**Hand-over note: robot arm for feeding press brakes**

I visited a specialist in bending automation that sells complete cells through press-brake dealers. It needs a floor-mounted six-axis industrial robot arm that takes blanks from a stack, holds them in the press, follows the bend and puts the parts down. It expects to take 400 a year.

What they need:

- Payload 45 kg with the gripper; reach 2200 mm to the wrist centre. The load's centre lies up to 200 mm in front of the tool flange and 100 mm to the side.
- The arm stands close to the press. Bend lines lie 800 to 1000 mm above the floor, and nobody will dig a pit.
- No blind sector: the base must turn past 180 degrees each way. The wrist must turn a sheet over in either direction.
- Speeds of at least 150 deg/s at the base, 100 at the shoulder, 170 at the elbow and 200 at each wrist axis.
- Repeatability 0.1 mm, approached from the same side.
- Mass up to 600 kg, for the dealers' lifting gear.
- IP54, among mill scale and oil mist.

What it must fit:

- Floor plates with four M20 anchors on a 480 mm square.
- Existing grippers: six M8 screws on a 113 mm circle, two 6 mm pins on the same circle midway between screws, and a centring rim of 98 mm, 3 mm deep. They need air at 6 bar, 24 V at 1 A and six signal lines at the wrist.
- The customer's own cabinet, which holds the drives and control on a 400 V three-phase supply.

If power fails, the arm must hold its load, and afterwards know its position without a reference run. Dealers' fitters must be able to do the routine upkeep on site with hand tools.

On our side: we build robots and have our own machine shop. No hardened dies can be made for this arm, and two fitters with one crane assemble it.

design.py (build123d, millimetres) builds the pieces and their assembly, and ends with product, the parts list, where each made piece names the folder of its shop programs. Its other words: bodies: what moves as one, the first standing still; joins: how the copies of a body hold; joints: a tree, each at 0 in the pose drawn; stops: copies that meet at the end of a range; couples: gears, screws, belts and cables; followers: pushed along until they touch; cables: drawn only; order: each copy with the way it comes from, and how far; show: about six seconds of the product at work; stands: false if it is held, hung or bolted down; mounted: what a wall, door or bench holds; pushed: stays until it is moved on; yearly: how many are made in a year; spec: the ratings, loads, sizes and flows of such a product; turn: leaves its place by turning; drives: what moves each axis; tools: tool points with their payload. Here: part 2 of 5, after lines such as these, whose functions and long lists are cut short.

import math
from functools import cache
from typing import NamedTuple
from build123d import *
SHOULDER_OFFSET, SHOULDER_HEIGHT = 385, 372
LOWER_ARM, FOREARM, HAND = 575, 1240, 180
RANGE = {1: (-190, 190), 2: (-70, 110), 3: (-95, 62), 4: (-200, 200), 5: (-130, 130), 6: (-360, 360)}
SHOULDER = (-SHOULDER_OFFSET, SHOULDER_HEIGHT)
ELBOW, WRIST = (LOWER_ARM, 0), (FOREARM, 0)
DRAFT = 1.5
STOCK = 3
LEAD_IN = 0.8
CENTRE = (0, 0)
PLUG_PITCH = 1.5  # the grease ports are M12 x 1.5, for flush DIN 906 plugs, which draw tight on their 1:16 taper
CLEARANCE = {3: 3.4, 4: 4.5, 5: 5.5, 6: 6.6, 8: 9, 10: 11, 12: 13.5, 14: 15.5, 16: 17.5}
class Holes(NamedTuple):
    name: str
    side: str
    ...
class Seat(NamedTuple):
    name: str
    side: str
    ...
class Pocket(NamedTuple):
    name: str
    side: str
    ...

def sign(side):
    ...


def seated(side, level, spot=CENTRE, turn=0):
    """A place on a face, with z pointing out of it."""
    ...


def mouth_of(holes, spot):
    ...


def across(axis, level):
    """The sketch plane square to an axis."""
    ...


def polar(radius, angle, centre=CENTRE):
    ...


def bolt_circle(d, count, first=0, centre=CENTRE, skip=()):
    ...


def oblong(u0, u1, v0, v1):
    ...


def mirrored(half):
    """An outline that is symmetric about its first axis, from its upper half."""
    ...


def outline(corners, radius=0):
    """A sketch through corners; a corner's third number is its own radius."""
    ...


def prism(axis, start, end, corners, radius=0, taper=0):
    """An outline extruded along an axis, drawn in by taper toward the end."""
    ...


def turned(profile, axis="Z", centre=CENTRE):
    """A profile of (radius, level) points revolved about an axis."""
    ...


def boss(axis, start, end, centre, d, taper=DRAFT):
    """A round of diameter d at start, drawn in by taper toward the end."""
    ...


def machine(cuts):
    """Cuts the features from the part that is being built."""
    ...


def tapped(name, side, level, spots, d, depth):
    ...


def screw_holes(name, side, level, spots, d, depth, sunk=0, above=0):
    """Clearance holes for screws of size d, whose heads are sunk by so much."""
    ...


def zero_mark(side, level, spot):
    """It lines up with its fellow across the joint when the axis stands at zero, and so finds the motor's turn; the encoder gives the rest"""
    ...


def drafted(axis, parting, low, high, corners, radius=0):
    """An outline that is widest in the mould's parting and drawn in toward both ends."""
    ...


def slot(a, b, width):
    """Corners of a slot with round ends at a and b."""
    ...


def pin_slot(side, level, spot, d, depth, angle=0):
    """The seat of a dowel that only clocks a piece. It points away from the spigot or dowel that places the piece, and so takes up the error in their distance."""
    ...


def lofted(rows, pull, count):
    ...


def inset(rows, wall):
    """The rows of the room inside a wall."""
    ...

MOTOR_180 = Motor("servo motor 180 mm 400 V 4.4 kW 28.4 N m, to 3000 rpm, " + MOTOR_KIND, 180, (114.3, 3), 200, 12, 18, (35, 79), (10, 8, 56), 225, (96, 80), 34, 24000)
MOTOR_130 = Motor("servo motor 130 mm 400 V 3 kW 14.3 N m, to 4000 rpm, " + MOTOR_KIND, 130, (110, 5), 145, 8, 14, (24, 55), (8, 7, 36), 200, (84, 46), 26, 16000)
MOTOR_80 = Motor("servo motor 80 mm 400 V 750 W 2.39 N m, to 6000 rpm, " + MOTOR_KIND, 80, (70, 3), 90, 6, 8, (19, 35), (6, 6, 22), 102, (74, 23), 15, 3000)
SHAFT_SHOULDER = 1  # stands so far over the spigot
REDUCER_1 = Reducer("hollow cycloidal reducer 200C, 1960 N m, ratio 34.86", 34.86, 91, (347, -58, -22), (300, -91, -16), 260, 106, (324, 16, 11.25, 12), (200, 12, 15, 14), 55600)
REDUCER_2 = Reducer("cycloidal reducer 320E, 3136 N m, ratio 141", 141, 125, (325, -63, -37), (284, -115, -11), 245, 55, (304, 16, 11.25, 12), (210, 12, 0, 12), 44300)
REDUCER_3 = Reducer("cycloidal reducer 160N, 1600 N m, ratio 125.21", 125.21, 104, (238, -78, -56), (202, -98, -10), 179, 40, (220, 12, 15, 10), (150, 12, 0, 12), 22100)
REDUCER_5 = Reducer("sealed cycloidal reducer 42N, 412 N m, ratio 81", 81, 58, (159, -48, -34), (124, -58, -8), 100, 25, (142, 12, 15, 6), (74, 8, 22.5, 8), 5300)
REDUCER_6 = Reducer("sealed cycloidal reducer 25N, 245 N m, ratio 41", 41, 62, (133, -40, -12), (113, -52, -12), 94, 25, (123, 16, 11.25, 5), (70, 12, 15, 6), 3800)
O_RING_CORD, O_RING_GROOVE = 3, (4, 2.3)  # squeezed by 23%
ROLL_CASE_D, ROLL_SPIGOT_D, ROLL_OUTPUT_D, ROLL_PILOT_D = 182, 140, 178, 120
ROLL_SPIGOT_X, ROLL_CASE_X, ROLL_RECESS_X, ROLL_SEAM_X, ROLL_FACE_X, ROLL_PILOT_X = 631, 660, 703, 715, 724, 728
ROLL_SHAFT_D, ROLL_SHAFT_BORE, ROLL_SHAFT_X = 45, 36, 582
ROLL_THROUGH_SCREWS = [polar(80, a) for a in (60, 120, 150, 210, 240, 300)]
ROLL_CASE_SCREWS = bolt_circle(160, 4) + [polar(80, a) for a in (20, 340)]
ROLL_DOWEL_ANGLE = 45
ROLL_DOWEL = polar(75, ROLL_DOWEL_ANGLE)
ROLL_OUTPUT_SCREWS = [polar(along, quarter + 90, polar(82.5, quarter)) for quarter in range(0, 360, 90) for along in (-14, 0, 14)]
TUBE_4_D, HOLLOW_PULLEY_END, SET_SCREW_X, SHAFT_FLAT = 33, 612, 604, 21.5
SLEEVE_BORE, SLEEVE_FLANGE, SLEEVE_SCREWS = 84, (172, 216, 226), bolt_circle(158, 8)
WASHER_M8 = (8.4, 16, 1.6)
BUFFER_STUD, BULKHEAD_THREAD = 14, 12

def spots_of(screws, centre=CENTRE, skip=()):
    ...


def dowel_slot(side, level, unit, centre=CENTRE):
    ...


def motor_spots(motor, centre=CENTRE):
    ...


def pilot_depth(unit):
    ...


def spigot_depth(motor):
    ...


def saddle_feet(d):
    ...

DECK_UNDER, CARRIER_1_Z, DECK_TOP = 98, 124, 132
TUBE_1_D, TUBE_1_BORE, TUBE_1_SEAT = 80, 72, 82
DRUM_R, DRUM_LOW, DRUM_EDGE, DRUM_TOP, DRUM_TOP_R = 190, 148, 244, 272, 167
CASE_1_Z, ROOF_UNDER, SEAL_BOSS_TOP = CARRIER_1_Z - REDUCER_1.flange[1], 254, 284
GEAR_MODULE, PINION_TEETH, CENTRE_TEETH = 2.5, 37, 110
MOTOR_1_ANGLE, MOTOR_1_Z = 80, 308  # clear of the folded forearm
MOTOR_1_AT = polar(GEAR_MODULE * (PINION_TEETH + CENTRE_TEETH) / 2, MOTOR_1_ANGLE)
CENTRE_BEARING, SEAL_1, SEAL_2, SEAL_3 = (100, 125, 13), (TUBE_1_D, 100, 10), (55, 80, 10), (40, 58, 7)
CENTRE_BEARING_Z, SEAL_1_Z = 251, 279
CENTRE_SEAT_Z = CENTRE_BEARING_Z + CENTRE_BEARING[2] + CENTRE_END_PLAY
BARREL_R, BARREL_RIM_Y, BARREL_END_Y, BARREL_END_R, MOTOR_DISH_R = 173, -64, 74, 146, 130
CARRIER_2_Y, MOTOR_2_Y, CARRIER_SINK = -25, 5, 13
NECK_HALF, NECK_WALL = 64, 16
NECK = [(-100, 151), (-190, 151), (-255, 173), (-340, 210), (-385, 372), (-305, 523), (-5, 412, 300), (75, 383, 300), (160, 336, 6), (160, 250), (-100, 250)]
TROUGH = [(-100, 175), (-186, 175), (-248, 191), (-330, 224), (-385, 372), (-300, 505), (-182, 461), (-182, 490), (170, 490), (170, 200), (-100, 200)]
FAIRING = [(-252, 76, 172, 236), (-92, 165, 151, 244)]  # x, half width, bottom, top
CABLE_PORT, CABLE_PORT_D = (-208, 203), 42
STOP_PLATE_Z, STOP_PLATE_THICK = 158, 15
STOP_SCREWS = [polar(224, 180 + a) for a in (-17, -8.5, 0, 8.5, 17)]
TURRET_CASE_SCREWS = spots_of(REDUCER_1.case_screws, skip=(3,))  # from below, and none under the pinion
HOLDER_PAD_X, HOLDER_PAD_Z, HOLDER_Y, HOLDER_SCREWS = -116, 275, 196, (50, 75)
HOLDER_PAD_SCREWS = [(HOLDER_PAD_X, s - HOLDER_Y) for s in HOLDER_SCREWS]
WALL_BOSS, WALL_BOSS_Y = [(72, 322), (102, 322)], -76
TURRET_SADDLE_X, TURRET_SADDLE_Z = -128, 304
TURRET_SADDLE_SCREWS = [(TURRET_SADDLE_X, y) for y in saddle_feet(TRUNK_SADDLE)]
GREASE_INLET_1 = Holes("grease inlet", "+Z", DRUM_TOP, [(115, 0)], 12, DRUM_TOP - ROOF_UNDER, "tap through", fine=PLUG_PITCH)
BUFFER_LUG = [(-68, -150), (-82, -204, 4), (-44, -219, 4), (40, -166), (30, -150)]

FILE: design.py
TURRET_CUTS = [
    Seat("skirt", "-Z", DRUM_LOW - STOCK, DRUM_LOW, CENTRE, 2 * DRUM_R + 6, 340),
    Seat("case seat", "-Z", DRUM_LOW, CASE_1_Z, CENTRE, REDUCER_1.flange[0] + 3, 294),
    Seat("O-ring's step", "-Z", CASE_1_Z, CASE_1_Z + O_RING_GROOVE[1], CENTRE, REDUCER_1.body[0] + 2 * O_RING_GROOVE[0], 294),
    Seat("case pilot", "-Z", CASE_1_Z + O_RING_GROOVE[1], CASE_1_Z + 36, CENTRE, REDUCER_1.body[0], 294, LEAD_IN),
    tapped("case screws", "-Z", CASE_1_Z, TURRET_CASE_SCREWS, 12, 22),
    Seat("bearing seat", "-Z", CENTRE_BEARING_Z - 2, CENTRE_SEAT_Z, CENTRE, CENTRE_BEARING[1] + 0.04, 86, LEAD_IN),
    Seat("bearing relief", "-Z", CENTRE_SEAT_Z, CENTRE_SEAT_Z + 2, CENTRE, 117, 86),
    Seat("seal seat", "-Z", CENTRE_SEAT_Z + 2, SEAL_1_Z, CENTRE, SEAL_1[1], 86, LEAD_IN),
    Pocket("stop pad", "-Z", DRUM_LOW - STOCK - 1, STOP_PLATE_Z, oblong(-275, -194, -105, 105), 11),
    tapped("stop plate", "-Z", STOP_PLATE_Z, STOP_SCREWS, 10, 17),
    Pocket("motor 1 face", "+Z", MOTOR_1_Z + STOCK, MOTOR_1_Z, oblong(MOTOR_1_AT[0] - 94, MOTOR_1_AT[0] + 94, MOTOR_1_AT[1] - 88, MOTOR_1_AT[1] + 94), 11),
    Seat("motor 1 spigot", "+Z", MOTOR_1_Z, MOTOR_1_Z - spigot_depth(MOTOR_180), MOTOR_1_AT, MOTOR_180.spigot[0], 100, LEAD_IN),
    tapped("motor 1 screws", "+Z", MOTOR_1_Z, motor_spots(MOTOR_180, MOTOR_1_AT), 12, 21),
    Pocket("holder pad", "+Z", HOLDER_PAD_Z + STOCK, HOLDER_PAD_Z, oblong(HOLDER_PAD_X - 20, HOLDER_PAD_X + 20, -168, -100), 8.5),
    tapped("holder screws", "+Z", HOLDER_PAD_Z, HOLDER_PAD_SCREWS, 6, 11),
    Seat("rim", "-Y", BARREL_RIM_Y - STOCK, BARREL_RIM_Y, SHOULDER, 2 * BARREL_R + 4, 320),
    Seat("case clearance", "-Y", BARREL_RIM_Y, -47, SHOULDER, 330, 288),
    Seat("carrier seat", "-Y", CARRIER_2_Y - 6, CARRIER_2_Y, SHOULDER, REDUCER_2.carrier, 66, LEAD_IN),
    dowel_slot("-Y", CARRIER_2_Y, REDUCER_2, SHOULDER),
    Seat("motor 2 face", "+Y", MOTOR_2_Y + STOCK, MOTOR_2_Y, SHOULDER, 2 * MOTOR_DISH_R - 10, 66),
    Seat("motor 2 spigot", "+Y", MOTOR_2_Y, MOTOR_2_Y - 5, SHOULDER, MOTOR_180.spigot[0], 66, LEAD_IN),
    Seat("seal seat", "+Y", MOTOR_2_Y - 5, MOTOR_2_Y - 6 - SEAL_2[2], SHOULDER, SEAL_2[1], 66, LEAD_IN),
    screw_holes("carrier screws", "+Y", MOTOR_2_Y, spots_of(REDUCER_2.carrier_screws, SHOULDER), 12, MOTOR_2_Y - CARRIER_2_Y + 1, CARRIER_SINK, STOCK),
    tapped("motor 2 screws", "+Y", MOTOR_2_Y, motor_spots(MOTOR_180, SHOULDER), 12, 20),
]
TURRET_JIG_HOLES = [
    Holes("lifting boss", "-X", -SHOULDER_OFFSET - 182, [(23, SHOULDER_HEIGHT)], 12, 18, "tap", above=2),
    Holes("barrel", "-X", polar(BARREL_R, 150, SHOULDER)[0], [(0, polar(BARREL_R, 150, SHOULDER)[1])], 10, 14, "tap", above=1, lean=30),
    tapped("transport boss", "-Y", WALL_BOSS_Y, WALL_BOSS, 8, 14),
    Holes("buffer screws", "-X", -SHOULDER_OFFSET - 77, [(y, SHOULDER_HEIGHT - 186) for y in (-35, -14)], 8, 16, "tap", above=3),
    tapped("saddle screws", "+Z", TURRET_SADDLE_Z, TURRET_SADDLE_SCREWS, 6, 12),
    GREASE_INLET_1,
    zero_mark("+Y", DRUM_R, (0, DRUM_LOW + 6)),
    zero_mark("+Z", SHOULDER_HEIGHT + BARREL_R - 1.5, (-SHOULDER_OFFSET, BARREL_RIM_Y + 6)),
]


def fairing(wall=0):
    """The flanks that lead from the drum to the neck."""
    with BuildPart() as part:
        for x, half, low, high in FAIRING:
            with BuildSketch(Plane.YZ.offset(x + wall * (x < -200))):
                add(outline([(0, low + wall), (half - wall, low + wall + 4, 3), (half - wall, high - wall - 8, 12), (0, high - wall), (wall - half, high - wall - 8, 12), (wall - half, low + wall + 4, 3)]))
        loft(ruled=True)
    return part.part


def drum():
    return turned([(0, DRUM_LOW - STOCK), (DRUM_R, DRUM_LOW - STOCK), (DRUM_R, DRUM_EDGE, 14), (DRUM_TOP_R, DRUM_TOP, 10), (0, DRUM_TOP)])


def shoulder_barrel():
    lean = math.tan(math.radians(DRAFT))
    return turned([(0, BARREL_RIM_Y - STOCK), (BARREL_R + (BARREL_RIM_Y - STOCK) * lean, BARREL_RIM_Y - STOCK), (BARREL_R, 0), (BARREL_END_R, BARREL_END_Y, 5), (0, BARREL_END_Y)], "Y", SHOULDER)


@cache
def turret_skin():
    at_shoulder = Pos(-SHOULDER_OFFSET, 0, SHOULDER_HEIGHT)
    with BuildPart() as turret:
        add(drafted("Y", 0, -NECK_HALF, NECK_HALF, NECK))
        add(prism("Y", 0, 2 * NECK_HALF, oblong(MOTOR_1_AT[0] - 113, 200, DRUM_TOP - 5, 600)), mode=Mode.SUBTRACT)
        add(fairing())
        add(drum())
        add(shoulder_barrel())
        add(drafted("Y", 0, -88, 88, [(-246, STOP_PLATE_Z - STOCK - 1), (-196, STOP_PLATE_Z - STOCK - 1), (-190, 182), (-250, 182)], 3))
        add(at_shoulder * prism("Y", 0, -48, BUFFER_LUG, taper=DRAFT))
        add(at_shoulder * prism("Y", 0, 46, oblong(-183, -150, -17, 17), 3, DRAFT))
        add(at_shoulder * Rot(0, -128, 0) * prism("Y", 0, -44, oblong(160, 179, -16, 16), 3, DRAFT))
        add(prism("Y", -NECK_HALF + 2, WALL_BOSS_Y, slot(*WALL_BOSS, 28), taper=5))
    return turret.part


@cache
def turret_top():
    """What stands on the drum: the motor's tower, the seal's boss, the holder's pad and the saddle's rib."""
    x, y = MOTOR_1_AT
    with BuildPart() as top:
        add(prism("Z", MOTOR_1_Z - 26, MOTOR_1_Z + STOCK, oblong(x - 92, x + 92, y - 86, y + 92), 16))
        with BuildSketch(Plane.XY.offset(MOTOR_1_Z - 26)):
            add(outline(oblong(x - 88, x + 88, y - 82, y + 88), 24))
        with BuildSketch(Plane.XY.offset(195)):
            add(outline(oblong(x - 62, x + 62, y - 66, y + 61), 56))
        loft(ruled=True)
        add(boss("Z", DRUM_TOP - 5, SEAL_BOSS_TOP, CENTRE, 128, 8))
        add(prism("Z", DRUM_EDGE - 8, HOLDER_PAD_Z + STOCK, slot(*HOLDER_PAD_SCREWS, 22)))
        add(prism("Z", DRUM_TOP - 5, TURRET_SADDLE_Z, oblong(TURRET_SADDLE_X - 11, TURRET_SADDLE_X + 11, NECK_WALL / 2 - NECK_HALF, NECK_HALF - NECK_WALL / 2)))
    return top.part


@cache
def turret_rooms():
    """The open trough behind the shoulder, and the gear case in the drum."""
    inner = NECK_HALF - NECK_WALL
    with BuildPart() as trough:
        add(prism("Y", -inner, inner, TROUGH))
        add(fairing(14))
        add(boss("Y", -150, 150, CABLE_PORT, CABLE_PORT_D, 0))
        add([drum(), shoulder_barrel(), turret_top()], mode=Mode.SUBTRACT)
    with BuildPart() as case:
        pilot = REDUCER_1.body[0] / 2 - STOCK
        revolve(Plane.XZ * outline([(0, 100), (172, 100), (172, CASE_1_Z - STOCK), (pilot, CASE_1_Z - STOCK), (pilot, ROOF_UNDER, 14), (74, ROOF_UNDER), (68, CENTRE_BEARING_Z - 2), (44, CENTRE_BEARING_Z - 2),
                                    (44, SEAL_BOSS_TOP + 1), (0, SEAL_BOSS_TOP + 1)]), Axis.Z)
        add(boss("Z", 203, MOTOR_1_Z + STOCK + 1, MOTOR_1_AT, 104, 0))
    with BuildPart() as shoulder:
        revolve(Plane.XZ * outline([(0, -90), (162, -90), (162, -50), (145, -50), (145, CARRIER_2_Y - 6, 4), (34, CARRIER_2_Y - 6), (34, MOTOR_2_Y + STOCK), (MOTOR_DISH_R - 2, MOTOR_2_Y + STOCK, 3),
                                    (MOTOR_DISH_R + 2, BARREL_END_Y + 25), (0, BARREL_END_Y + 25)]), Axis.Z)
    return trough.part, case.part, seated("+Y", 0, SHOULDER) * shoulder.part


def make_turret():
    with BuildPart() as turret:
        add(turret_skin())
        add(turret_top())
        for room in turret_rooms():
            add(room, mode=Mode.SUBTRACT)
        machine(TURRET_CUTS + TURRET_JIG_HOLES)
    return turret.part


# ---------------------------------------------------------------- lower arm
ARM_SHOULDER_R, ARM_ELBOW_R, ARM_PARTING, ARM_WALL = 163, 114, -168, 8
CASE_2_Y, ARM_INNER_Y, ELBOW_FACE_Y, MOTOR_3_Y = -88, -101, -104, -172
CARRIER_3_Y = -140  # as at the shoulder, the carrier stands on the motor's side and the case turns
ARM_CROWN = [(-180, -184), (250, -232), (700, -176)]
ARM_SCOOPS = [((370, 560), 487, -232, -1), ((335, 510), 420, ARM_INNER_Y, 1)]  # centre, radius at a level, the way it widens
DISH_R, DISH_FLOOR_Y, RECESS_R = 148, -172, 102
GREASE_PLUGS = [polar(87, 44), polar(109, 175)]
ARM_LUG, ARM_LUG_END = [(144, 108, 3), (175, 138, 4), (218, 100, 4), (190, 67, 3)], -20  # its inner corner lands on the turret's neck while the arm is still clear of the conduit's plate
ARM_LUG_BEVEL = 34  # the folded forearm clears it until the elbow's buffer is squeezed to half
ARM_HOLDER, ARM_HOLDER_Y = (200, -6), -239
ELBOW_HOLDER_Y, ELBOW_PAD_Z = -233, -120
ELBOW_BUFFER = 18
BUFFER_HOLE = Holes("buffer stud", "+Z", 25.5, [(413, -84)], 8, BUFFER_STUD + 2, "tap", lean=90 - RANGE[3][1])  # square to the forearm's lug, which meets it just past the range
AT_BUFFER = mouth_of(BUFFER_HOLE, BUFFER_HOLE.spots[0])
HEEL_BUFFER_X, HEEL_BUFFER_Z = 418, -22  # the second buffer, on the same boss, stops the stretched forearm by its heel
HEEL_BUFFER_HOLE = tapped("buffer stud", "-Z", HEEL_BUFFER_Z, [(HEEL_BUFFER_X, BUFFER_HOLE.spots[0][1])], 8, BUFFER_STUD + 2)
AT_ELBOW_BUFFERS = [AT_BUFFER, mouth_of(HEEL_BUFFER_HOLE, HEEL_BUFFER_HOLE.spots[0])]


def beside_buffer(corners):
    """An outline on the arm's inner face, from one that is measured across and along the buffer."""
    return [(spot.X, spot.Z) for spot in ((AT_BUFFER * Pos(u, 0, v)).position for u, v in corners)]


ARM_CUTS = [
    Seat("shoulder face", "+Y", CASE_2_Y + STOCK, CASE_2_Y, CENTRE, 2 * ARM_SHOULDER_R + 6, 272),
    Seat("reducer 2 pilot", "+Y", CASE_2_Y, CASE_2_Y - pilot_depth(REDUCER_2), CENTRE, REDUCER_2.body[0], 272, LEAD_IN),
    tapped("reducer 2 screws", "+Y", CASE_2_Y, spots_of(REDUCER_2.case_screws), 12, 23),
    Seat("elbow face", "+Y", ARM_INNER_Y, ELBOW_FACE_Y, ELBOW, 2 * ARM_ELBOW_R + 6, 200),
    Seat("case clearance", "+Y", ELBOW_FACE_Y, CARRIER_3_Y + 6, ELBOW, REDUCER_3.body[0] + 4, 170),
    Seat("carrier seat", "+Y", CARRIER_3_Y + 6, CARRIER_3_Y, ELBOW, REDUCER_3.carrier, 0, LEAD_IN),
    dowel_slot("+Y", CARRIER_3_Y, REDUCER_3, ELBOW),
    Seat("motor 3 face", "-Y", MOTOR_3_Y - STOCK, MOTOR_3_Y, ELBOW, 2 * RECESS_R - 14),
    Seat("motor 3 spigot", "-Y", MOTOR_3_Y, MOTOR_3_Y + 6, ELBOW, MOTOR_130.spigot[0], 0, LEAD_IN),
    Seat("seal seat", "-Y", MOTOR_3_Y + 6, MOTOR_3_Y + 6 + SEAL_3[2], ELBOW, SEAL_3[1]),
    Seat("input's way", "-Y", MOTOR_3_Y + 6 + SEAL_3[2], CARRIER_3_Y + 1, ELBOW, 50),
    screw_holes("carrier screws", "-Y", MOTOR_3_Y, spots_of(REDUCER_3.carrier_screws, ELBOW), 12, CARRIER_3_Y - MOTOR_3_Y + 5, CARRIER_SINK, STOCK),
    tapped("motor 3 screws", "-Y", MOTOR_3_Y, motor_spots(MOTOR_130, ELBOW), 8, 13),
    *(Seat("plug seat", "-Y", DISH_FLOOR_Y - 1, DISH_FLOOR_Y + 1, spot, 23) for spot in GREASE_PLUGS),
    Holes("grease plugs", "-Y", DISH_FLOOR_Y + 1, GREASE_PLUGS, 12, 12, "tap through"),
    Pocket("holder pad", "-Y", ARM_HOLDER_Y - STOCK, ARM_HOLDER_Y, oblong(ARM_HOLDER[0] + 30, ARM_HOLDER[0] + 95, ARM_HOLDER[1] - 20, ARM_HOLDER[1] + 20), 8.5),
    tapped("holder screws", "-Y", ARM_HOLDER_Y, [(ARM_HOLDER[0] + s, ARM_HOLDER[1]) for s in HOLDER_SCREWS], 6, 11),
    Pocket("elbow pad", "-Y", -195, -145, oblong(LOWER_ARM - 26, LOWER_ARM + 26, ELBOW_PAD_Z - 62, ELBOW_PAD_Z), 11),
    Pocket("buffer seat", "+Y", -67, ARM_INNER_Y, beside_buffer(oblong(-32, 32, 0, 20)), 8.5),
    Pocket("heel buffer's seat", "+Y", -67, ARM_INNER_Y, oblong(HEEL_BUFFER_X - 32, HEEL_BUFFER_X + 32, HEEL_BUFFER_Z - 20, HEEL_BUFFER_Z), 8.5),
]
ARM_JIG_HOLES = [
    tapped("holder screws", "-Z", ELBOW_PAD_Z, [(LOWER_ARM, ELBOW_HOLDER_Y + s) for s in HOLDER_SCREWS], 6, 11),
    BUFFER_HOLE,
    HEEL_BUFFER_HOLE,
    zero_mark("+Y", CASE_2_Y + 1, (ARM_SHOULDER_R + 15, 0)),
    zero_mark("-Z", 1 - ARM_ELBOW_R, (LOWER_ARM, ELBOW_FACE_Y - 6)),
]


def arm_body(wall):
    """The waisted arm, or the room inside its wall."""
    lean = math.degrees(math.asin((ARM_SHOULDER_R - ARM_ELBOW_R) / LOWER_ARM))
    with BuildPart() as body:
        with BuildSketch(across("Y", ARM_PARTING), mode=Mode.PRIVATE) as side:
            Circle(ARM_SHOULDER_R - wall)
            with Locations(ELBOW):
                Circle(ARM_ELBOW_R - wall)
            add(outline(mirrored([polar(ARM_SHOULDER_R - wall, 90 - lean), polar(ARM_ELBOW_R - wall, 90 - lean, ELBOW)])))
        extrude(side.sketch, amount=CASE_2_Y + STOCK - ARM_PARTING, dir=(0, 1, 0), taper=1)
        extrude(side.sketch, amount=72, dir=(0, -1, 0), taper=1)
        with BuildSketch():
            with BuildLine():
                crown = ThreePointArc(*[(x, y + wall) for x, y in ARM_CROWN])
                Polyline(crown @ 1, (700, -260), (-180, -260), crown @ 0)
            make_face()
            step = 168 - 4 * wall
            add(outline([(step, CASE_2_Y + STOCK - wall), (250, ARM_INNER_Y - wall, 200), (700, ARM_INNER_Y - wall), (700, -60), (step, -60)]))
        extrude(amount=200, both=True, mode=Mode.SUBTRACT)
        for (x, z), radius, level, way in ARM_SCOOPS:
            for flank in (1, -1):
                wide = radius + 1.4 * wall
                add(turned([(0, level + 30 * way), (wide + 30, level + 30 * way), (wide - 62, level - 62 * way), (0, level - 62 * way)], "Y", (x, flank * z)), mode=Mode.SUBTRACT)
    return body.part


@cache
def lower_arm_skin():
    x, z = ARM_HOLDER
    with BuildPart() as arm:
        add(arm_body(0))
        add(prism("Y", -160, ARM_LUG_END, ARM_LUG, taper=1))
        bevel = prism("X", 0, LOWER_ARM, [(ARM_LUG_END - ARM_LUG_BEVEL, 36), (ARM_LUG_END + 1, 71), (ARM_LUG_END + 1, 0), (ARM_LUG_END - ARM_LUG_BEVEL, 0)])
        add(Pos(LOWER_ARM, 0, 0) * Rot(0, -93.5 - RANGE[3][1], 0) * bevel, mode=Mode.SUBTRACT)
        add(prism("Y", ARM_INNER_Y - 6, -70, [(200, -66), (262, -52), (210, -30)], 4, 4))
        add(prism("Y", ARM_INNER_Y - 6, -68, beside_buffer(oblong(-20, 20, -32, STOCK)), 4, DRAFT))
        add(prism("Y", ARM_INNER_Y - 6, -68, oblong(HEEL_BUFFER_X - 20, HEEL_BUFFER_X + 20, HEEL_BUFFER_Z - STOCK, HEEL_BUFFER_Z + 38), 4, DRAFT))
        add(prism("Y", -226, ARM_HOLDER_Y - STOCK, slot(*[(x + s, z) for s in HOLDER_SCREWS], 24), taper=5))
        add(drafted("Y", ARM_PARTING, -194, -146, oblong(LOWER_ARM - 13, LOWER_ARM + 13, ELBOW_PAD_Z - STOCK - 1, -104), 3))
    return arm.part


@cache
def lower_arm_rooms():
    """The hollow with both dishes, and the two reducers' pockets."""
    with BuildPart() as hollow:
        add(arm_body(ARM_WALL))
        add([boss("Y", -60, -260, CENTRE, 2 * ARM_SHOULDER_R + 6, 0), boss("Y", -60, -260, ELBOW, 2 * ARM_ELBOW_R - 6, 0)], mode=Mode.SUBTRACT)
        add(prism("Y", -220, -260, slot(*[(ARM_HOLDER[0] + s, ARM_HOLDER[1]) for s in HOLDER_SCREWS], 24)), mode=Mode.SUBTRACT)
        add(prism("X", 100, 185, oblong(-216, DISH_FLOOR_Y - 4, -70, 70), 8))
        add(prism("X", 440, 500, oblong(-203, MOTOR_3_Y - 8, -45, 45), 8))
        add(turned([(0, DISH_FLOOR_Y), (DISH_R - 2, DISH_FLOOR_Y, 6), (DISH_R + 1, -265), (0, -265)], "Y"))
        add(turned([(0, MOTOR_3_Y - STOCK), (RECESS_R - 2, MOTOR_3_Y - STOCK, 4), (RECESS_R + 1, -265), (0, -265)], "Y", ELBOW))
    pockets = [turned([(0, -60), (139, -60), (136, DISH_FLOOR_Y + 12, 6), (0, DISH_FLOOR_Y + 12)], "Y"),
               turned([(0, -95), (100, -95), (99, CARRIER_3_Y + 9, 4), (88, CARRIER_3_Y + 9), (84, CARRIER_3_Y + STOCK), (0, CARRIER_3_Y + STOCK)], "Y", ELBOW)]
    return hollow.part, *pockets


def make_lower_arm():
    with BuildPart() as arm:
        add(lower_arm_skin())
        for room in lower_arm_rooms():
            add(room, mode=Mode.SUBTRACT)
        machine(ARM_CUTS + ARM_JIG_HOLES)
    return arm.part


# ---------------------------------------------------------------- forearm
# x, near flat's y and half width, flank from and to, far flat's y and half width, half height, fullness of the corners
FOREARM_ROWS = [
    (0, -66, 56, -8, 56, 68, 112, 128, 0.6),
    (70, -66, 52, -8, 68, 83, 98, 117, 0.6),
    (150, -63, 42, -12, 70, 88, 56, 92, 0.6),
    (250, -55, 33, -18, 76, 102, 36, 72, 0.65),
    (322, -50, 29, -14, 98, 148, 18, 68, 0.7),
    (360, -49, 28, -12, 126, 155, 44, 68, 0.7),
    (410, -48, 28, -12, 146, 158, 52, 68, 0.7),
    (610, -48, 28, -12, 146, 158, 52, 68, 0.7),
]
FOREARM_WALL, ELBOW_R, ELBOW_RIM_Y, ELBOW_END_Y, ELBOW_DISH_R = 8, 132, -96, 70, 102
CASE_3_Y, ELBOW_ROOM_Y, ELBOW_FLOOR_Y, ELBOW_BOSS_Y, ELBOW_HOLDER_X = CARRIER_3_Y - REDUCER_3.flange[1], -32, -22, -12, 38
COLLAR_R, COLLAR_X, FOREARM_END, COVER_4_Y = 98, 585, 607, 146
COVER_4 = [(329, -61, 60), (600, -61, 5), (600, 61, 5), (329, 61, 60)]
COVER_4_OPENING = [(342, -48, 47), (588, -48, 8), (588, 48, 8), (342, 48, 47)]
COVER_4_SCREWS = [(335.5, 0), (594, 0)] + [(x, way * 55) for way in (1, -1) for x in (390, 492, 594)]
EARS, EAR_X = [(66, 79), (66, -79)], 578
PLATE_DOWELS = [polar(80, 105), polar(80, 255)]  # they place the reducer plate, and it hangs on them while its screws are started
WRIST_PLUG_X = 385
ARM_SADDLE, ARM_SADDLE_X, ARM_SADDLE_Y = 24, 422, -26
ARM_SADDLE_SCREWS = [(ARM_SADDLE_X, z) for z in saddle_feet(ARM_SADDLE)]
HEEL, HEEL_END_Y = [(-174, -38, 4), (-174, -58, 8), (-84, -96), (-84, -38)], -94  # a lug behind the hub, as it lies about the elbow when it meets its buffer
HEEL_OVERRUN = 1  # so many degrees past the range
ELBOW_PORT = oblong(-12, 56, -44, 44)  # from the dish into the hollow
ELBOW_GREASE = [Holes(name, "+Y", ELBOW_FLOOR_Y, [(0, z)], 12, ELBOW_FLOOR_Y - ELBOW_ROOM_Y + 1, "tap through", fine=PLUG_PITCH) for name, z in (("grease inlet", -60), ("grease outlet", 60))]
FOREARM_JIG_HOLES = [tapped("saddle screws", "+Y", ARM_SADDLE_Y, ARM_SADDLE_SCREWS, 6, 12), *ELBOW_GREASE, zero_mark("-X", 2.5 - ELBOW_R, (ELBOW_RIM_Y + 6, 0))]
FOREARM_CUTS = [
    Seat("rim", "-Y", ELBOW_RIM_Y - STOCK, ELBOW_RIM_Y, CENTRE, 2 * ELBOW_R + 4, 232),
    Seat("case seat", "-Y", ELBOW_RIM_Y, CASE_3_Y, CENTRE, REDUCER_3.flange[0] + 4, 194),
    Seat("case pilot", "-Y", CASE_3_Y, CASE_3_Y + pilot_depth(REDUCER_3), CENTRE, REDUCER_3.body[0], 184, LEAD_IN),
    tapped("case screws", "-Y", CASE_3_Y, spots_of(REDUCER_3.case_screws), 10, 25),
    Seat("holder boss", "+Y", ELBOW_BOSS_Y + STOCK, ELBOW_BOSS_Y, (ELBOW_HOLDER_X - sum(HOLDER_SCREWS) / 2, 0), 56),
    tapped("holder screws", "+Y", ELBOW_BOSS_Y, [(ELBOW_HOLDER_X - s, 0) for s in HOLDER_SCREWS], 6, 11),
    Pocket("cover seat", "+Y", COVER_4_Y + STOCK, COVER_4_Y, oblong(290, 625, -78, 78), 11),
    Holes("cover screws", "+Y", COVER_4_Y, COVER_4_SCREWS, 4, 7, "tap"),
    Pocket("end face", "+X", FOREARM_END + STOCK, FOREARM_END, oblong(-110, 160, -110, 110), 11),
    tapped("reducer plate screws", "+X", FOREARM_END, ROLL_THROUGH_SCREWS + EARS, 8, 18),
    Holes("dowels", "+X", FOREARM_END, PLATE_DOWELS, 10, 10, "ream"),
]


@cache
def forearm_skin():
    lean = math.tan(math.radians(DRAFT))
    with BuildPart() as collar:
        revolve(Plane.XY * outline([(530, 0), (530, 58), (COLLAR_X, COLLAR_R, 6), (FOREARM_END + STOCK - 1, COLLAR_R), (FOREARM_END + STOCK - 1, 0)]), Axis.X)
        for turn in (0, 90, 180, 270):  # pockets between the four ribs
            add(Rot(turn, 0, 0) * prism("X", 520, COLLAR_X - 3, [(-44, -20, 10), (-44, 20, 10), (-120, 96), (-120, -96)]), mode=Mode.SUBTRACT)
        for ear in EARS:
            add(boss("X", EAR_X, FOREARM_END + STOCK - 1, ear, 30, 0))
    with BuildPart() as arm:
        add(lofted(FOREARM_ROWS, "Y", 26))
        add(prism("Y", COVER_4_Y + STOCK, 200, oblong(200, 700, -100, 100)), mode=Mode.SUBTRACT)
        add(turned([(0, ELBOW_RIM_Y - STOCK), (ELBOW_R + (ELBOW_RIM_Y - STOCK) * lean, ELBOW_RIM_Y - STOCK), (ELBOW_R, 0), (ELBOW_R - ELBOW_END_Y * lean, ELBOW_END_Y, 8), (0, ELBOW_END_Y)], "Y"))
        with BuildSketch(across("Y", -30)):  # the stop lug
            add(outline(oblong(110, 208, -40, 40), 4))
        with BuildSketch(across("Y", -90)):
            add(outline(oblong(110, 174, -34, 34), 4))
        loft(ruled=True)
        add(Rot(0, 90 + RANGE[3][0] - HEEL_OVERRUN, 0) * prism("Y", 0, HEEL_END_Y, HEEL, taper=DRAFT))
        add(collar.part)
    return arm.part

@cache
def forearm_rooms():
    """The hollow with the dish and the cover's opening, and the reducer's pocket."""
    with BuildPart() as hollow:
        add(lofted(inset(FOREARM_ROWS[:-1] + [(640, *FOREARM_ROWS[-1][1:])], FOREARM_WALL), "Y", 26))
        add(prism("Y", COVER_4_Y - 12, 200, oblong(200, 700, -100, 100)), mode=Mode.SUBTRACT)
        add(boss("Y", -120, 120, CENTRE, 2 * ELBOW_R - 12, 0), mode=Mode.SUBTRACT)
        add(prism("X", 80, 150, ELBOW_PORT, 14))
        add(turned([(0, ELBOW_FLOOR_Y), (ELBOW_DISH_R - 2, ELBOW_FLOOR_Y, 10), (ELBOW_DISH_R + 2, 125), (0, 125)], "Y"))
        add(prism("Y", ELBOW_FLOOR_Y - 1, ELBOW_BOSS_Y + STOCK, slot(*[(ELBOW_HOLDER_X - s, 0) for s in HOLDER_SCREWS], 22), taper=5), mode=Mode.SUBTRACT)
        add(prism("Y", -50, ARM_SADDLE_Y, slot(*ARM_SADDLE_SCREWS, 26), taper=3), mode=Mode.SUBTRACT)
        add(prism("Y", COVER_4_Y - 40, COVER_4_Y + 30, COVER_4_OPENING))
    floor = CASE_3_Y + pilot_depth(REDUCER_3)
    pocket = turned([(0, -120), (119, -120), (117.5, CASE_3_Y - STOCK, 3), (98.5, CASE_3_Y - STOCK), (97.5, floor - STOCK), (94, floor - STOCK), (93.5, ELBOW_ROOM_Y, 3), (0, ELBOW_ROOM_Y)], "Y")
    return hollow.part, pocket


def make_forearm():
    with BuildPart() as arm:
        add(forearm_skin())
        for room in forearm_rooms():
            add(room, mode=Mode.SUBTRACT)
        machine(FOREARM_CUTS + FOREARM_JIG_HOLES)
    return arm.part


# ---------------------------------------------------------------- reducer plate of axis 4, and the belt stages
BELT_PITCH, BELT_WIDE, BELT_BACK, PITCH_LINE = 5, 12, 1.7, 0.57  # HTD 5M
MOTOR_TEETH, DRIVEN_TEETH, BELT_4, BELT_5 = 30, 40, 330, 630
MOTOR_PLATE, MOTOR_PLATE_THICK, MOTOR_PLATE_SLOTS = (100, 108), 10, oblong(-18, 18, -47, 47)
MOTOR_WINDOW = (86, 82)  # the plate covers it by 4 mm wherever it is locked, and so shuts the tilt belt's room
LOBE_X, COLLAR_END, MOTOR_4_X, EAR_END, EAR_SINK = 625, 665, 560, 640, 9
POINTER_Y, POINTER_SCREWS = 100, [(654, -7), (654, 7)]
ROLL_PLATE_JIG_HOLES = [tapped("pointer screws", "+Y", POINTER_Y, POINTER_SCREWS, 4, 7)]


def pulley_radius(teeth):
    return teeth * BELT_PITCH / 2 / math.pi - PITCH_LINE


def belt_span(length):
    """The distance between the two pulleys."""
    free, step = length - (MOTOR_TEETH + DRIVEN_TEETH) * BELT_PITCH / 2, (DRIVEN_TEETH - MOTOR_TEETH) * BELT_PITCH / math.pi
    return round((free + math.sqrt(free ** 2 - 2 * step ** 2)) / 4, 1)


MOTOR_4_Y, MOTOR_5_X = belt_span(BELT_4), FOREARM - belt_span(BELT_5)
MOTOR_4_SCREWS = [(MOTOR_4_Y + u, v) for u, v in MOTOR_PLATE_SLOTS]
POSTS_Y, POSTS_Z = (round(MOTOR_4_Y) - 29, round(MOTOR_4_Y) + 29), (37.5, 55)
ROLL_PLATE_CUTS = [
    Seat("case seat", "+X", COLLAR_END, ROLL_CASE_X, CENTRE, ROLL_CASE_D + 3, 130),
    Pocket("pointer's pad", "+X", COLLAR_END, 644, oblong(POINTER_Y, POINTER_Y + 22, -28, 28), 8.5),
    Seat("case pilot", "+X", ROLL_CASE_X, ROLL_SPIGOT_X - 1, CENTRE, ROLL_SPIGOT_D, 72, LEAD_IN),
    screw_holes("through screws", "+X", ROLL_CASE_X, ROLL_THROUGH_SCREWS, 8, ROLL_CASE_X - FOREARM_END + STOCK + 1),
    screw_holes("ear screws", "+X", EAR_END, EARS, 8, EAR_END - FOREARM_END + STOCK + 1, EAR_SINK, 26),
    Pocket("motor pads", "-X", MOTOR_4_X + MOTOR_PLATE_THICK - STOCK, MOTOR_4_X + MOTOR_PLATE_THICK, oblong(POSTS_Y[0] - 8, POSTS_Y[1] + 8, -65, 65), 11),
    *(Pocket("joint face", "-X", FOREARM_END - STOCK, FOREARM_END, corners, 6.5) for corners in (
        oblong(-108, POSTS_Y[0], -108, 108), *(oblong(30, POSTS_Y[1] + 7, *span) for span in ((POSTS_Z[1], 108), (-108, -POSTS_Z[1]), (-POSTS_Z[0], POSTS_Z[0]))))),
    Pocket("lobe's face", "-X", FOREARM_END - STOCK, FOREARM_END, oblong(POSTS_Y[1], 156, -76, 76), 6.5),
    Holes("dowel", "-X", FOREARM_END, PLATE_DOWELS[:1], 10, 11, "ream"),
    pin_slot("-X", FOREARM_END, PLATE_DOWELS[1], 10, 11, 90),
    tapped("motor plate screws", "-X", MOTOR_4_X + MOTOR_PLATE_THICK, MOTOR_4_SCREWS, 6, 16),
    screw_holes("case screws", "-X", FOREARM_END, ROLL_CASE_SCREWS, 6, ROLL_CASE_X - FOREARM_END + 1, 25, STOCK),
]


@cache
def roll_plate_blank():
    back = FOREARM_END - STOCK
    with BuildPart() as plate:
        add(turned([(40, back), (COLLAR_R + 0.5, back), (COLLAR_R - 1, COLLAR_END, 2), (67.5, COLLAR_END), (66.5, ROLL_SPIGOT_X + 2), (41, ROLL_SPIGOT_X + 2)], "X"))
        add(prism("X", back, LOBE_X, [(60, -66.5), (COVER_4_Y, -64.5, 5), (COVER_4_Y, 64.5, 5), (60, 66.5)], taper=DRAFT))
        add(prism("X", LOBE_X - 1, COLLAR_END, oblong(90, POINTER_Y + STOCK, -16, 16), taper=DRAFT))
        add(prism("X", back, COLLAR_END - 17, oblong(-17, 17, 90, 106), 3, DRAFT))  # a pad on the collar; it runs back to the parting
        for way in (1, -1):
            add(boss("X", back, EAR_END, EARS[way < 0], 31))
            add(prism("X", back, MOTOR_4_X + MOTOR_PLATE_THICK - STOCK, oblong(*POSTS_Y, *sorted(way * z for z in POSTS_Z)), 5, 1))
    return plate.part


def make_roll_plate():
    with BuildPart() as plate:
        add(roll_plate_blank())
        machine(ROLL_PLATE_CUTS + ROLL_PLATE_JIG_HOLES)
    return plate.part


# ---------------------------------------------------------------- wrist body
ROOT_R, ROOT_END, CHEEK_Y, COVER_5_Y, BELT_FLOOR_Y, WRIST_WALL = 92, 765, 66, 112, 86, 9
WRIST_ROWS = [
    (ROOT_END - 2, -73, 54, -54, 54, 73, 54, 73, 0.2),
    (820, -74, 36, -38, 42, 76, 40, 73, 0.35),
    (875, -76, 22, -26, 52, 92, 36, 73, 0.55),
    (920, -73, 24, -24, 72, 117, 18, 72, 0.65),
    (985, -42, 46, -10, 104, 124, 52, 72, 0.7),
    (1055, 0, 52, 22, 104, 126, 56, 72, 0.7),
    (1110, 30, 46, 52, 107, 126, 56, 73, 0.3),  # from here the near corners fall back, to clear the head's barrel at both ends of the tilt
    (1165, 62, 34, 72, 105, 126, 54, 76, 0.15),
    (FOREARM, 63, 50, 74, 94, 126, 52, 79, 0.2),
]
CHEEK_END = [(0, CHEEK_Y - STOCK), (83, CHEEK_Y - STOCK), (83, 76, 20), (69, COVER_5_Y + STOCK), (0, COVER_5_Y + STOCK)]
COVER_5_ENDS, COVER_5_WIDE = ((985, 0), WRIST), 134
COVER_5_SCREWS = [(985 - 61.5, 0), (FOREARM + 61.5, 0)] + [(x, way * 61.5) for way in (1, -1) for x in (1085, 1185)]
MOTOR_POCKET, WRIST_WINDOW = slot((970, 0), (1035, 0), 112), slot((850, 0), (878, 0), 60)
MOTOR_5_SCREWS = [(MOTOR_5_X + u, v) for u, v in MOTOR_PLATE_SLOTS]
TENSIONER_X, TENSIONER_SCREWS = 949, (-18, 18)
TENSION_BOLT_Z, TENSION_BOSS = MOTOR_PLATE_THICK / 2, 9  # the bolt over the plate's seat, and the metal each way from its axis
GUARD_FOOT_Y, GUARD_SCREWS = 20, [(1102, -14), (1102, 14)]
GLAND_FOOT_Y, GLAND_SCREWS = -78, [(902, -18), (902, 18)]
GRIPPER_PAD_X, GRIPPER_PAD_Z = 862, 76
WRIST_BOSSES, WRIST_BOSS_PINS = [(907, -26), (907, 4)], [(907, -36), (907, -11)]
WRIST_SEAL_D, WRIST_SEAL_X = 60, ROLL_PILOT_X + 14.5  # the floor behind the foam disc
GRIPPER_PORTS = [Holes(name, "-Z", -GRIPPER_PAD_Z, [(GRIPPER_PAD_X, y)], 16, 18, "tap through") for name, y in (("air", -16), ("signals", 16))]
TILT_LUG_ANGLE, TILT_LUG_HALF = 152, 11  # a stop lug for each end of the tilt
ZERO_PAD_X, ZERO_PAD_Y = 737, 97  # it faces the pointer when axis 4 stands at zero
WRIST_CUTS = [
    Seat("root face", "-X", ROLL_FACE_X - STOCK, ROLL_FACE_X, CENTRE, 2 * ROOT_R + 6, 52),
    Seat("root pilot", "-X", ROLL_FACE_X, ROLL_PILOT_X + 1, CENTRE, ROLL_PILOT_D, 52, LEAD_IN),
    Seat("seal seat", "-X", ROLL_PILOT_X + 1, WRIST_SEAL_X, CENTRE, WRIST_SEAL_D, 50, LEAD_IN),
    pin_slot("-X", ROLL_FACE_X, ROLL_DOWEL, 6, 7, ROLL_DOWEL_ANGLE),
    screw_holes("root screws", "-X", ROLL_FACE_X, ROLL_OUTPUT_SCREWS, 6, ROOT_END - ROLL_FACE_X + 1),
    Pocket("cover seat", "+Y", COVER_5_Y + STOCK, COVER_5_Y, oblong(895, 1325, -84, 84), 11),
    Pocket("motor plate seat", "+Y", CHEEK_Y + STOCK, CHEEK_Y, mirrored([(933, 20), (951, 44), (976, 55), (1067, 55)]), 11),
    Pocket("motor window", "+Y", CHEEK_Y, 48, oblong(MOTOR_5_X - MOTOR_WINDOW[0] / 2, MOTOR_5_X + MOTOR_WINDOW[0] / 2, -MOTOR_WINDOW[1] / 2, MOTOR_WINDOW[1] / 2), 5.5),
    Pocket("bolt relief", "+Y", CHEEK_Y, CHEEK_Y + TENSION_BOLT_Z - TENSION_BOSS - 0.5, oblong(933, 962, -TENSION_BOSS - 0.5, TENSION_BOSS + 0.5), 5.5),
    Holes("motor plate screws", "+Y", CHEEK_Y, MOTOR_5_SCREWS, 6, 11, "tap"),
    Holes("tensioner screws", "+Y", CHEEK_Y, [(TENSIONER_X, z) for z in TENSIONER_SCREWS], 5, 10, "tap"),
    tapped("cover screws", "+Y", COVER_5_Y, COVER_5_SCREWS, 5, 19),
    Seat("reducer face", "-Y", CHEEK_Y - 12, CHEEK_Y, WRIST, 170, 40),
    Seat("reducer pilot", "-Y", CHEEK_Y, CHEEK_Y + 11, WRIST, REDUCER_5.body[0], 40, LEAD_IN),
    tapped("reducer screws", "-Y", CHEEK_Y, spots_of(REDUCER_5.case_screws, WRIST), 6, 14),
    Pocket("guard pad", "-Y", GUARD_FOOT_Y - 12, GUARD_FOOT_Y, oblong(1070, 1118, -26, 26), 5.5),
    tapped("guard screws", "-Y", GUARD_FOOT_Y, GUARD_SCREWS, 5, 10),
    Pocket("gland pad", "-Y", GLAND_FOOT_Y - STOCK, GLAND_FOOT_Y, oblong(885, 925, -35, 35), 5.5),
    tapped("gland bracket screws", "-Y", GLAND_FOOT_Y, GLAND_SCREWS, 5, 10),
]
WRIST_JIG_HOLES = [
    *(tapped("hose boss", side, sign(side) * 84, WRIST_BOSSES, 6, 10) for side in ("+Z", "-Z")),
    *(Holes("hose boss", side, sign(side) * 84, WRIST_BOSS_PINS, 3, 6) for side in ("+Z", "-Z")),
    *GRIPPER_PORTS,
    Holes("zero mark", "+Y", ZERO_PAD_Y, [(ZERO_PAD_X, 0)], 6, 5),
    zero_mark("-Z", -CHEEK_END[1][0], (FOREARM, CHEEK_Y + 4)),
]


@cache
def wrist_skin():
    with BuildPart() as wrist:
        add(lofted(WRIST_ROWS, "Z", 24))
        add(prism("Y", COVER_5_Y + STOCK, 200, oblong(800, 1400, -100, 100)), mode=Mode.SUBTRACT)
        add(turned([(0, ROLL_FACE_X - STOCK), (ROOT_R, ROLL_FACE_X - STOCK), (ROOT_R, ROOT_END, 2), (0, ROOT_END)], "X"))
        add(turned(CHEEK_END, "Y", WRIST))
        for way in (1, -1):
            add(prism("Z", way * 58, way * 84, slot(WRIST_BOSS_PINS[0], WRIST_BOSSES[1], 22), taper=3))
        add(prism("Z", -64, -GRIPPER_PAD_Z, slot(*(port.spots[0] for port in GRIPPER_PORTS), 28), taper=3))
        add(prism("Z", -64, -92, oblong(748, 772, -56, -34), 4, 4))  # a lug for the gripper's hose
        add(prism("Y", ROOT_R - 4, ZERO_PAD_Y, oblong(ZERO_PAD_X - 10, ZERO_PAD_X + 10, -11, 11), 2))
        add(prism("Y", -52, GLAND_FOOT_Y - STOCK, slot(*GLAND_SCREWS, 20), taper=3))
        add(prism("Y", 50, GUARD_FOOT_Y - STOCK, slot(*GUARD_SCREWS, 22), taper=3))
        for way in (1, -1):
            add(Pos(FOREARM, 0, 0) * Rot(0, -way * TILT_LUG_ANGLE, 0) * prism("Y", 72, 52, oblong(86, 106, -TILT_LUG_HALF, TILT_LUG_HALF), 3, 3))
    return wrist.part


@cache
def wrist_room():
    with BuildPart() as room:
        add(lofted(inset(WRIST_ROWS[:5], WRIST_WALL + 1), "Z", 12))
        add(prism("Y", 52, 200, oblong(915, 1000, -100, 100)), mode=Mode.SUBTRACT)
        add(prism("Y", -50, -100, slot(*GLAND_SCREWS, 20)), mode=Mode.SUBTRACT)
        add(turned([(0, 690), (27, 690), (27, WRIST_SEAL_X - STOCK), (15, WRIST_SEAL_X - STOCK), (15, WRIST_SEAL_X + 8), (52, WRIST_SEAL_X + 8, 6), (60, 770), (0, 770)], "X"))
        add(prism("Y", -120, 52, MOTOR_POCKET))
        add(prism("Y", 40, 140, WRIST_WINDOW))
        add(prism("Y", BELT_FLOOR_Y, 140, slot(*COVER_5_ENDS, 112)))
        add(prism("Y", CHEEK_Y + STOCK, 100, [(929, -56, 55), (1160, -56, 20), (1160, 56, 20), (929, 56, 55)]))
        add(prism("Y", 54, 100, oblong(1099, 1128, -50, 50), 12))
        add(prism("Y", 40, 100, oblong(MOTOR_5_X - 40, MOTOR_5_X + 40, -38, 38), 8))
        add(boss("Y", 40, 100, WRIST, 42, 0))
    return room.part


def make_wrist_body():
    with BuildPart() as wrist:
        add(wrist_skin())
        add(wrist_room(), mode=Mode.SUBTRACT)
        machine(WRIST_CUTS + WRIST_JIG_HOLES)
    return wrist.part


# ---------------------------------------------------------------- wrist head
HEAD_DISC_R, HEAD_RIM_Y, HEAD_BACK_Y, CARRIER_5_Y, HEAD_BARREL_R, CASE_6_X, MOTOR_6_X = 75, 48, -8, 18, REDUCER_6.flange[0] / 2, 122, 45
GEAR_CASE_X, GEAR_CASE_END = 96, 105  # the end of the pinion's room, and of the hump over it
HAND_MODULE, HAND_PINION_TEETH, HAND_GEAR_TEETH = 1.5, 26, 52
MOTOR_6_AT = (-HAND_MODULE * (HAND_PINION_TEETH + HAND_GEAR_TEETH) / 2, 0)
HEAD_BACK_X = MOTOR_6_X - 2
HEAD_WASHER_Y = 7.5
HEAD_BRACKET_Y, HEAD_BRACKET_SCREWS = -104, [(69, -22), (69, 8)]
HAND_INLET, RIM_BOSS = Holes("grease inlet", "-Y", -98, [(88, 0)], 12, 18, "tap through", above=1, fine=PLUG_PITCH), tapped("rim boss", "+Z", 68, [(33, HEAD_BACK_Y)], 6, 10)
HAND_PORTS = [HAND_INLET, Holes("grease outlet", "-Z", -63, [(86, 0)], 12, 22, "tap through", above=6, fine=PLUG_PITCH)]
HEAD_JIG_HOLES = [*HAND_PORTS, RIM_BOSS, zero_mark("-Z", 1 - HEAD_DISC_R, (0, HEAD_RIM_Y - 6)), zero_mark("-Z", -HEAD_BARREL_R, (CASE_6_X - 5, 0))]
TILT_OVERRUN, LUG_DRAFT = 1, 0.5  # the head's stop faces meet the wrist's lugs so many degrees past the range, while reducer 6 is still clear
STOP_ANGLE = TILT_LUG_ANGLE - RANGE[5][1] - TILT_OVERRUN
STOP_FACE = [polar(TILT_LUG_HALF - LUG_DRAFT, STOP_ANGLE - 90, polar(along, STOP_ANGLE)) for along in (69, 107.5)]
LUG_WAY = [*STOP_FACE, *((x, HEAD_DISC_R + 1) for x, _ in STOP_FACE[::-1])]
HEAD_CUTS = [
    Seat("rim", "+Y", HEAD_BARREL_R + 1, HEAD_RIM_Y, CENTRE, 172, 110),  # it clears the wrist's cheek, and stays well short of the reducer's pilot
    *(Pocket("lug's way and stop face", "+Y", HEAD_BARREL_R + 1, HEAD_RIM_Y + 1, [(x, way * z) for x, z in LUG_WAY], 5.5) for way in (1, -1)),
    Seat("case clearance", "+Y", HEAD_RIM_Y, CARRIER_5_Y + 6, CENTRE, REDUCER_5.body[0] + 3, 90),
    Seat("carrier seat", "+Y", CARRIER_5_Y + 6, CARRIER_5_Y, CENTRE, REDUCER_5.carrier, 0, LEAD_IN),
    dowel_slot("+Y", CARRIER_5_Y, REDUCER_5),
    screw_holes("carrier screws", "+Y", CARRIER_5_Y, spots_of(REDUCER_5.carrier_screws), 8, 12),
    Holes("screw heads", "-Y", -1, spots_of(REDUCER_5.carrier_screws), CLEARANCE[8], 9, sink=(WASHER_M8[1] + 1, HEAD_WASHER_Y + 1), above=8),
    tapped("cable clips", "-Y", -1, [polar(52, angle) for angle in (95, 125, 155)], 4, 8),
    Pocket("bracket pad", "-Y", HEAD_BRACKET_Y - STOCK, HEAD_BRACKET_Y, oblong(36, 86, -42, 26), 5.5),
    tapped("bracket screws", "-Y", HEAD_BRACKET_Y, HEAD_BRACKET_SCREWS, 5, 9),
    Seat("front face", "+X", CASE_6_X + STOCK, CASE_6_X, CENTRE, 2 * HEAD_BARREL_R + 8, 80),
    Seat("reducer pilot", "+X", CASE_6_X, CASE_6_X - pilot_depth(REDUCER_6), CENTRE, REDUCER_6.body[0], 80, LEAD_IN),
    tapped("reducer screws", "+X", CASE_6_X, spots_of(REDUCER_6.case_screws), 5, 14),
    Pocket("motor face", "-X", HEAD_BACK_X - 10, MOTOR_6_X, oblong(-112, -18, -56, 56), 5.5),
    Seat("motor spigot", "-X", MOTOR_6_X, MOTOR_6_X + spigot_depth(MOTOR_80), MOTOR_6_AT, MOTOR_80.spigot[0], 0, LEAD_IN),
    Seat("pinion's room", "-X", MOTOR_6_X + spigot_depth(MOTOR_80), GEAR_CASE_X, MOTOR_6_AT, 47),
    tapped("motor screws", "-X", MOTOR_6_X, motor_spots(MOTOR_80, MOTOR_6_AT), 6, 14),
]


@cache
def head_skin():
    lean = math.tan(math.radians(DRAFT))
    with BuildPart() as head:
        with BuildSketch(across("X", HEAD_BACK_X)):  # the gear case
            add(outline([(0, 50), (-102, 43, 10), (-102, -43, 10), (0, -50)]))
        with BuildSketch(across("X", GEAR_CASE_END)):
            add(outline([(0, 46), (-89, 27, 22), (-89, -27, 22), (0, -46)]))
        loft(ruled=True)
        add(turned([(0, 56), (44, 56), (HEAD_BARREL_R, 88, 30), (HEAD_BARREL_R, CASE_6_X + STOCK), (0, CASE_6_X + STOCK)], "X"))
        add(turned([(0, -1), (62, -1), (64, HEAD_BACK_Y), (HEAD_DISC_R - 1, HEAD_BACK_Y), (HEAD_DISC_R, 0), (HEAD_DISC_R - (HEAD_RIM_Y + STOCK) * lean, HEAD_RIM_Y + STOCK), (0, HEAD_RIM_Y + STOCK)], "Y"))
        with BuildSketch(across("Y", 0)):  # the web from the disc to the barrel
            add(outline(mirrored([(8, HEAD_DISC_R - 1), (120, HEAD_BARREL_R - 1)])))
        with BuildSketch(across("Y", HEAD_RIM_Y + STOCK)):
            add(outline(mirrored([(12, HEAD_DISC_R - 4), (118, 30)])))
        loft(ruled=True)
        with BuildSketch(across("Y", 0)):
            add(outline(mirrored([(8, HEAD_DISC_R - 1), (120, HEAD_BARREL_R - 1)])))
        with BuildSketch(across("Y", -30)):
            add(outline(mirrored([(62, 48), (118, 46)])))
        loft(ruled=True)
        add(boss("Y", -1, -40, CENTRE, 124, -10) - prism("X", HEAD_BACK_X, 200, oblong(-200, 200, -200, 200)), mode=Mode.SUBTRACT)
        add(prism("Y", -90, HEAD_BRACKET_Y - STOCK, slot(*HEAD_BRACKET_SCREWS, 18), taper=3))
        add(boss("Y", -86, HAND_INLET.level, HAND_INLET.spots[0], 22))
        add(boss("Z", 48, RIM_BOSS.level, RIM_BOSS.spots[0], 16))
    return head.part


@cache
def head_rooms():
    gear = turned([(0, 72), (43, 72, 6), (43, GEAR_CASE_X - 7), (50, GEAR_CASE_X + 1), (50, 160), (0, 160)], "X")
    reducer = turned([(0, CARRIER_5_Y + 6), (58, CARRIER_5_Y + 6, 4), (60, 70), (0, 70)], "Y")
    return gear, reducer


def make_head():
    with BuildPart() as head:
        add(head_skin())
        for room in head_rooms():
            add(room, mode=Mode.SUBTRACT)
        machine(HEAD_CUTS + HEAD_JIG_HOLES)
    return head.part


# ---------------------------------------------------------------- gears, pulleys, tubes and the tool flange
PRESSURE_ANGLE, BACKLASH = 20, 0.1
PINION = dict(hub=56, teeth=(59, 87), washer=(46, 81))  # levels from the motor's face
HAND_PINION = dict(hub=32, teeth=(35, 49), washer=(24, 36))
CENTRE_GEAR_Z, CENTRE_HUB_D, CENTRE_SEAT_D = (222, 246), 108, CENTRE_BEARING[0] + 0.02  # the ring that turns under the tooth load is tight (m5)
HAND_GEAR_Z, HAND_HUB_D = (63, 69, 81), 32  # shoulder, teeth from and to
PULLEY_TEETH_Z, PULLEY_FLANGE, PULLEY_HUB_D, GROOVE = (22, 36), 2, 30, (3.2, 2.2)  # grooves for HTD 5M
ROLL_TUBE, PRESS = (35, 28), 0.1
TILT_INPUT = (66, 85)  # shoulder and end of reducer 5's input
CARRIER_6_X, FLANGE_X, FLANGE_D, FLANGE_RECESS, FLANGE_BORE, SPACER_D, FLANGE_PILOT = CASE_6_X - REDUCER_6.flange[1], 166, 128, (98, 3), 40, 112, (40, 3)
TOOL_SCREWS, TOOL_PINS = bolt_circle(113, 6), bolt_circle(113, 2, 30)
FLANGE_SCREW_SINK = 6.5
SPACER_LOW = REDUCER_6.flange[2] + 1  # the spacer is a cup over the carrier


def tip_radius(module, teeth):
    return module * (teeth + 2) / 2


def gear_outline(module, teeth):
    """Involute teeth as the hob leaves them, with a tooth on +x."""
    pitch, pressure = module * teeth / 2, math.radians(PRESSURE_ANGLE)
    base, root, tip = pitch * math.cos(pressure), pitch - 1.25 * module, pitch + module
    involute = lambda angle: math.tan(angle) - angle
    half = lambda r: math.degrees((math.pi * module / 2 - BACKLASH) / 2 / pitch + involute(pressure) - involute(math.acos(min(base / r, 1))))
    start = max(base, root + 0.3 * module)
    flank = [(r, half(r)) for r in (start, (start + tip) / 2, tip)]
    foot = (root, half(start) + math.degrees(0.2 * module / root))
    left, right = [polar(r, -a) for r, a in flank], [polar(r, a) for r, a in flank[::-1]]
    with BuildLine() as tooth:
        Line(polar(foot[0], -foot[1]), left[0])
        ThreePointArc(*left)
        ThreePointArc(left[2], (tip, 0), right[0])
        ThreePointArc(*right)
        Polyline(right[2], polar(*foot), polar(foot[0], 360 / teeth - foot[1]))
    return Face(Wire([edge.rotate(Axis.Z, k * 360 / teeth) for k in range(teeth) for edge in tooth.edges()]))


def pinion_profile(motor, module, teeth, sizes):
    r, bore, (low, high), (sink, floor), mouth = tip_radius(module, teeth), motor.shaft[0] / 2, sizes["teeth"], sizes["washer"], motor.spigot[1] + SHAFT_SHOULDER
    outside = [(sizes["hub"] / 2 - 1, mouth), (sizes["hub"] / 2, mouth + 1), (sizes["hub"] / 2, low), (r, low), (r, high)]
    inside = [(bore + 0.5, mouth), (bore, mouth + 0.5), (bore, floor), (sink / 2, floor), (sink / 2, high)]
    return outside, inside


def centre_gear_profile():
    r, (low, high), top = tip_radius(GEAR_MODULE, CENTRE_TEETH), CENTRE_GEAR_Z, CENTRE_BEARING_Z + CENTRE_BEARING[2]
    seat, recess = CENTRE_SEAT_D / 2, SLEEVE_FLANGE[0] / 2
    outside = [(r, low), (r, high), (CENTRE_HUB_D / 2, high), (CENTRE_HUB_D / 2, CENTRE_BEARING_Z), (seat, CENTRE_BEARING_Z), (seat, top - 1), (seat - 1, top)]
    inside = [(recess + 0.5, low), (recess, low + 0.5), (recess, SLEEVE_FLANGE[2]), (SLEEVE_BORE / 2, SLEEVE_FLANGE[2]), (SLEEVE_BORE / 2, top)]
    return outside, inside


def bored(d, low, high):
    return [(d / 2 + 0.5, low), (d / 2, low + 0.5), (d / 2, high)]


def hand_gear_profile():
    r, (shoulder, low, high) = tip_radius(HAND_MODULE, HAND_GEAR_TEETH), HAND_GEAR_Z
    return [(HAND_HUB_D / 2, shoulder), (HAND_HUB_D / 2, low), (r, low), (r, high)], bored(MOTOR_80.shaft[0], shoulder, high)


def motor_pulley_profile():
    r, (low, high), mouth = pulley_radius(MOTOR_TEETH), PULLEY_TEETH_Z, MOTOR_80.spigot[1] + SHAFT_SHOULDER
    outside = [(PULLEY_HUB_D / 2, mouth), (PULLEY_HUB_D / 2, low - PULLEY_FLANGE), (27, low - PULLEY_FLANGE), (27, low), (r, low), (r, high)]
    return outside, bored(MOTOR_80.shaft[0], mouth, high)


def tilt_pulley_profile():
    r, (low, high) = pulley_radius(DRIVEN_TEETH), (CHEEK_Y - CARRIER_5_Y + z for z in PULLEY_TEETH_Z)
    outside = [(PULLEY_HUB_D / 2, TILT_INPUT[0]), (PULLEY_HUB_D / 2, low), (r, low), (r, high), (35, high), (35, high + PULLEY_FLANGE)]
    return outside, bored(MOTOR_80.shaft[0], TILT_INPUT[0], high + PULLEY_FLANGE)


def roll_pulley_profile():
    r, (low, high) = pulley_radius(DRIVEN_TEETH), (MOTOR_4_X + z for z in PULLEY_TEETH_Z)
    outside = [(r, low), (r, high), (35, high), (35, high + PULLEY_FLANGE), (30, high + PULLEY_FLANGE), (30, HOLLOW_PULLEY_END)]
    return outside, [(ROLL_SHAFT_D / 2, low), (ROLL_SHAFT_D / 2, HOLLOW_PULLEY_END - 0.5), (ROLL_SHAFT_D / 2 + 0.5, HOLLOW_PULLEY_END)]


def base_tube_profile():
    """Its collar stands on the base, and is shut in under the reducer's input."""
    r, seat, collar, top = TUBE_1_D / 2, (TUBE_1_SEAT + PRESS) / 2, CARRIER_1_Z + 4, SEAL_BOSS_TOP + 4
    outside = [(seat - 1, DECK_UNDER), (seat, DECK_UNDER + 2), (seat, CARRIER_1_Z), (44, CARRIER_1_Z), (44, collar), (r, collar), (r, top - 3), (r - 1, top)]
    return outside, [(TUBE_1_BORE / 2 + 2, DECK_UNDER), (TUBE_1_BORE / 2, DECK_UNDER + 2), (TUBE_1_BORE / 2, top - 2), (TUBE_1_BORE / 2 + 2, top)]
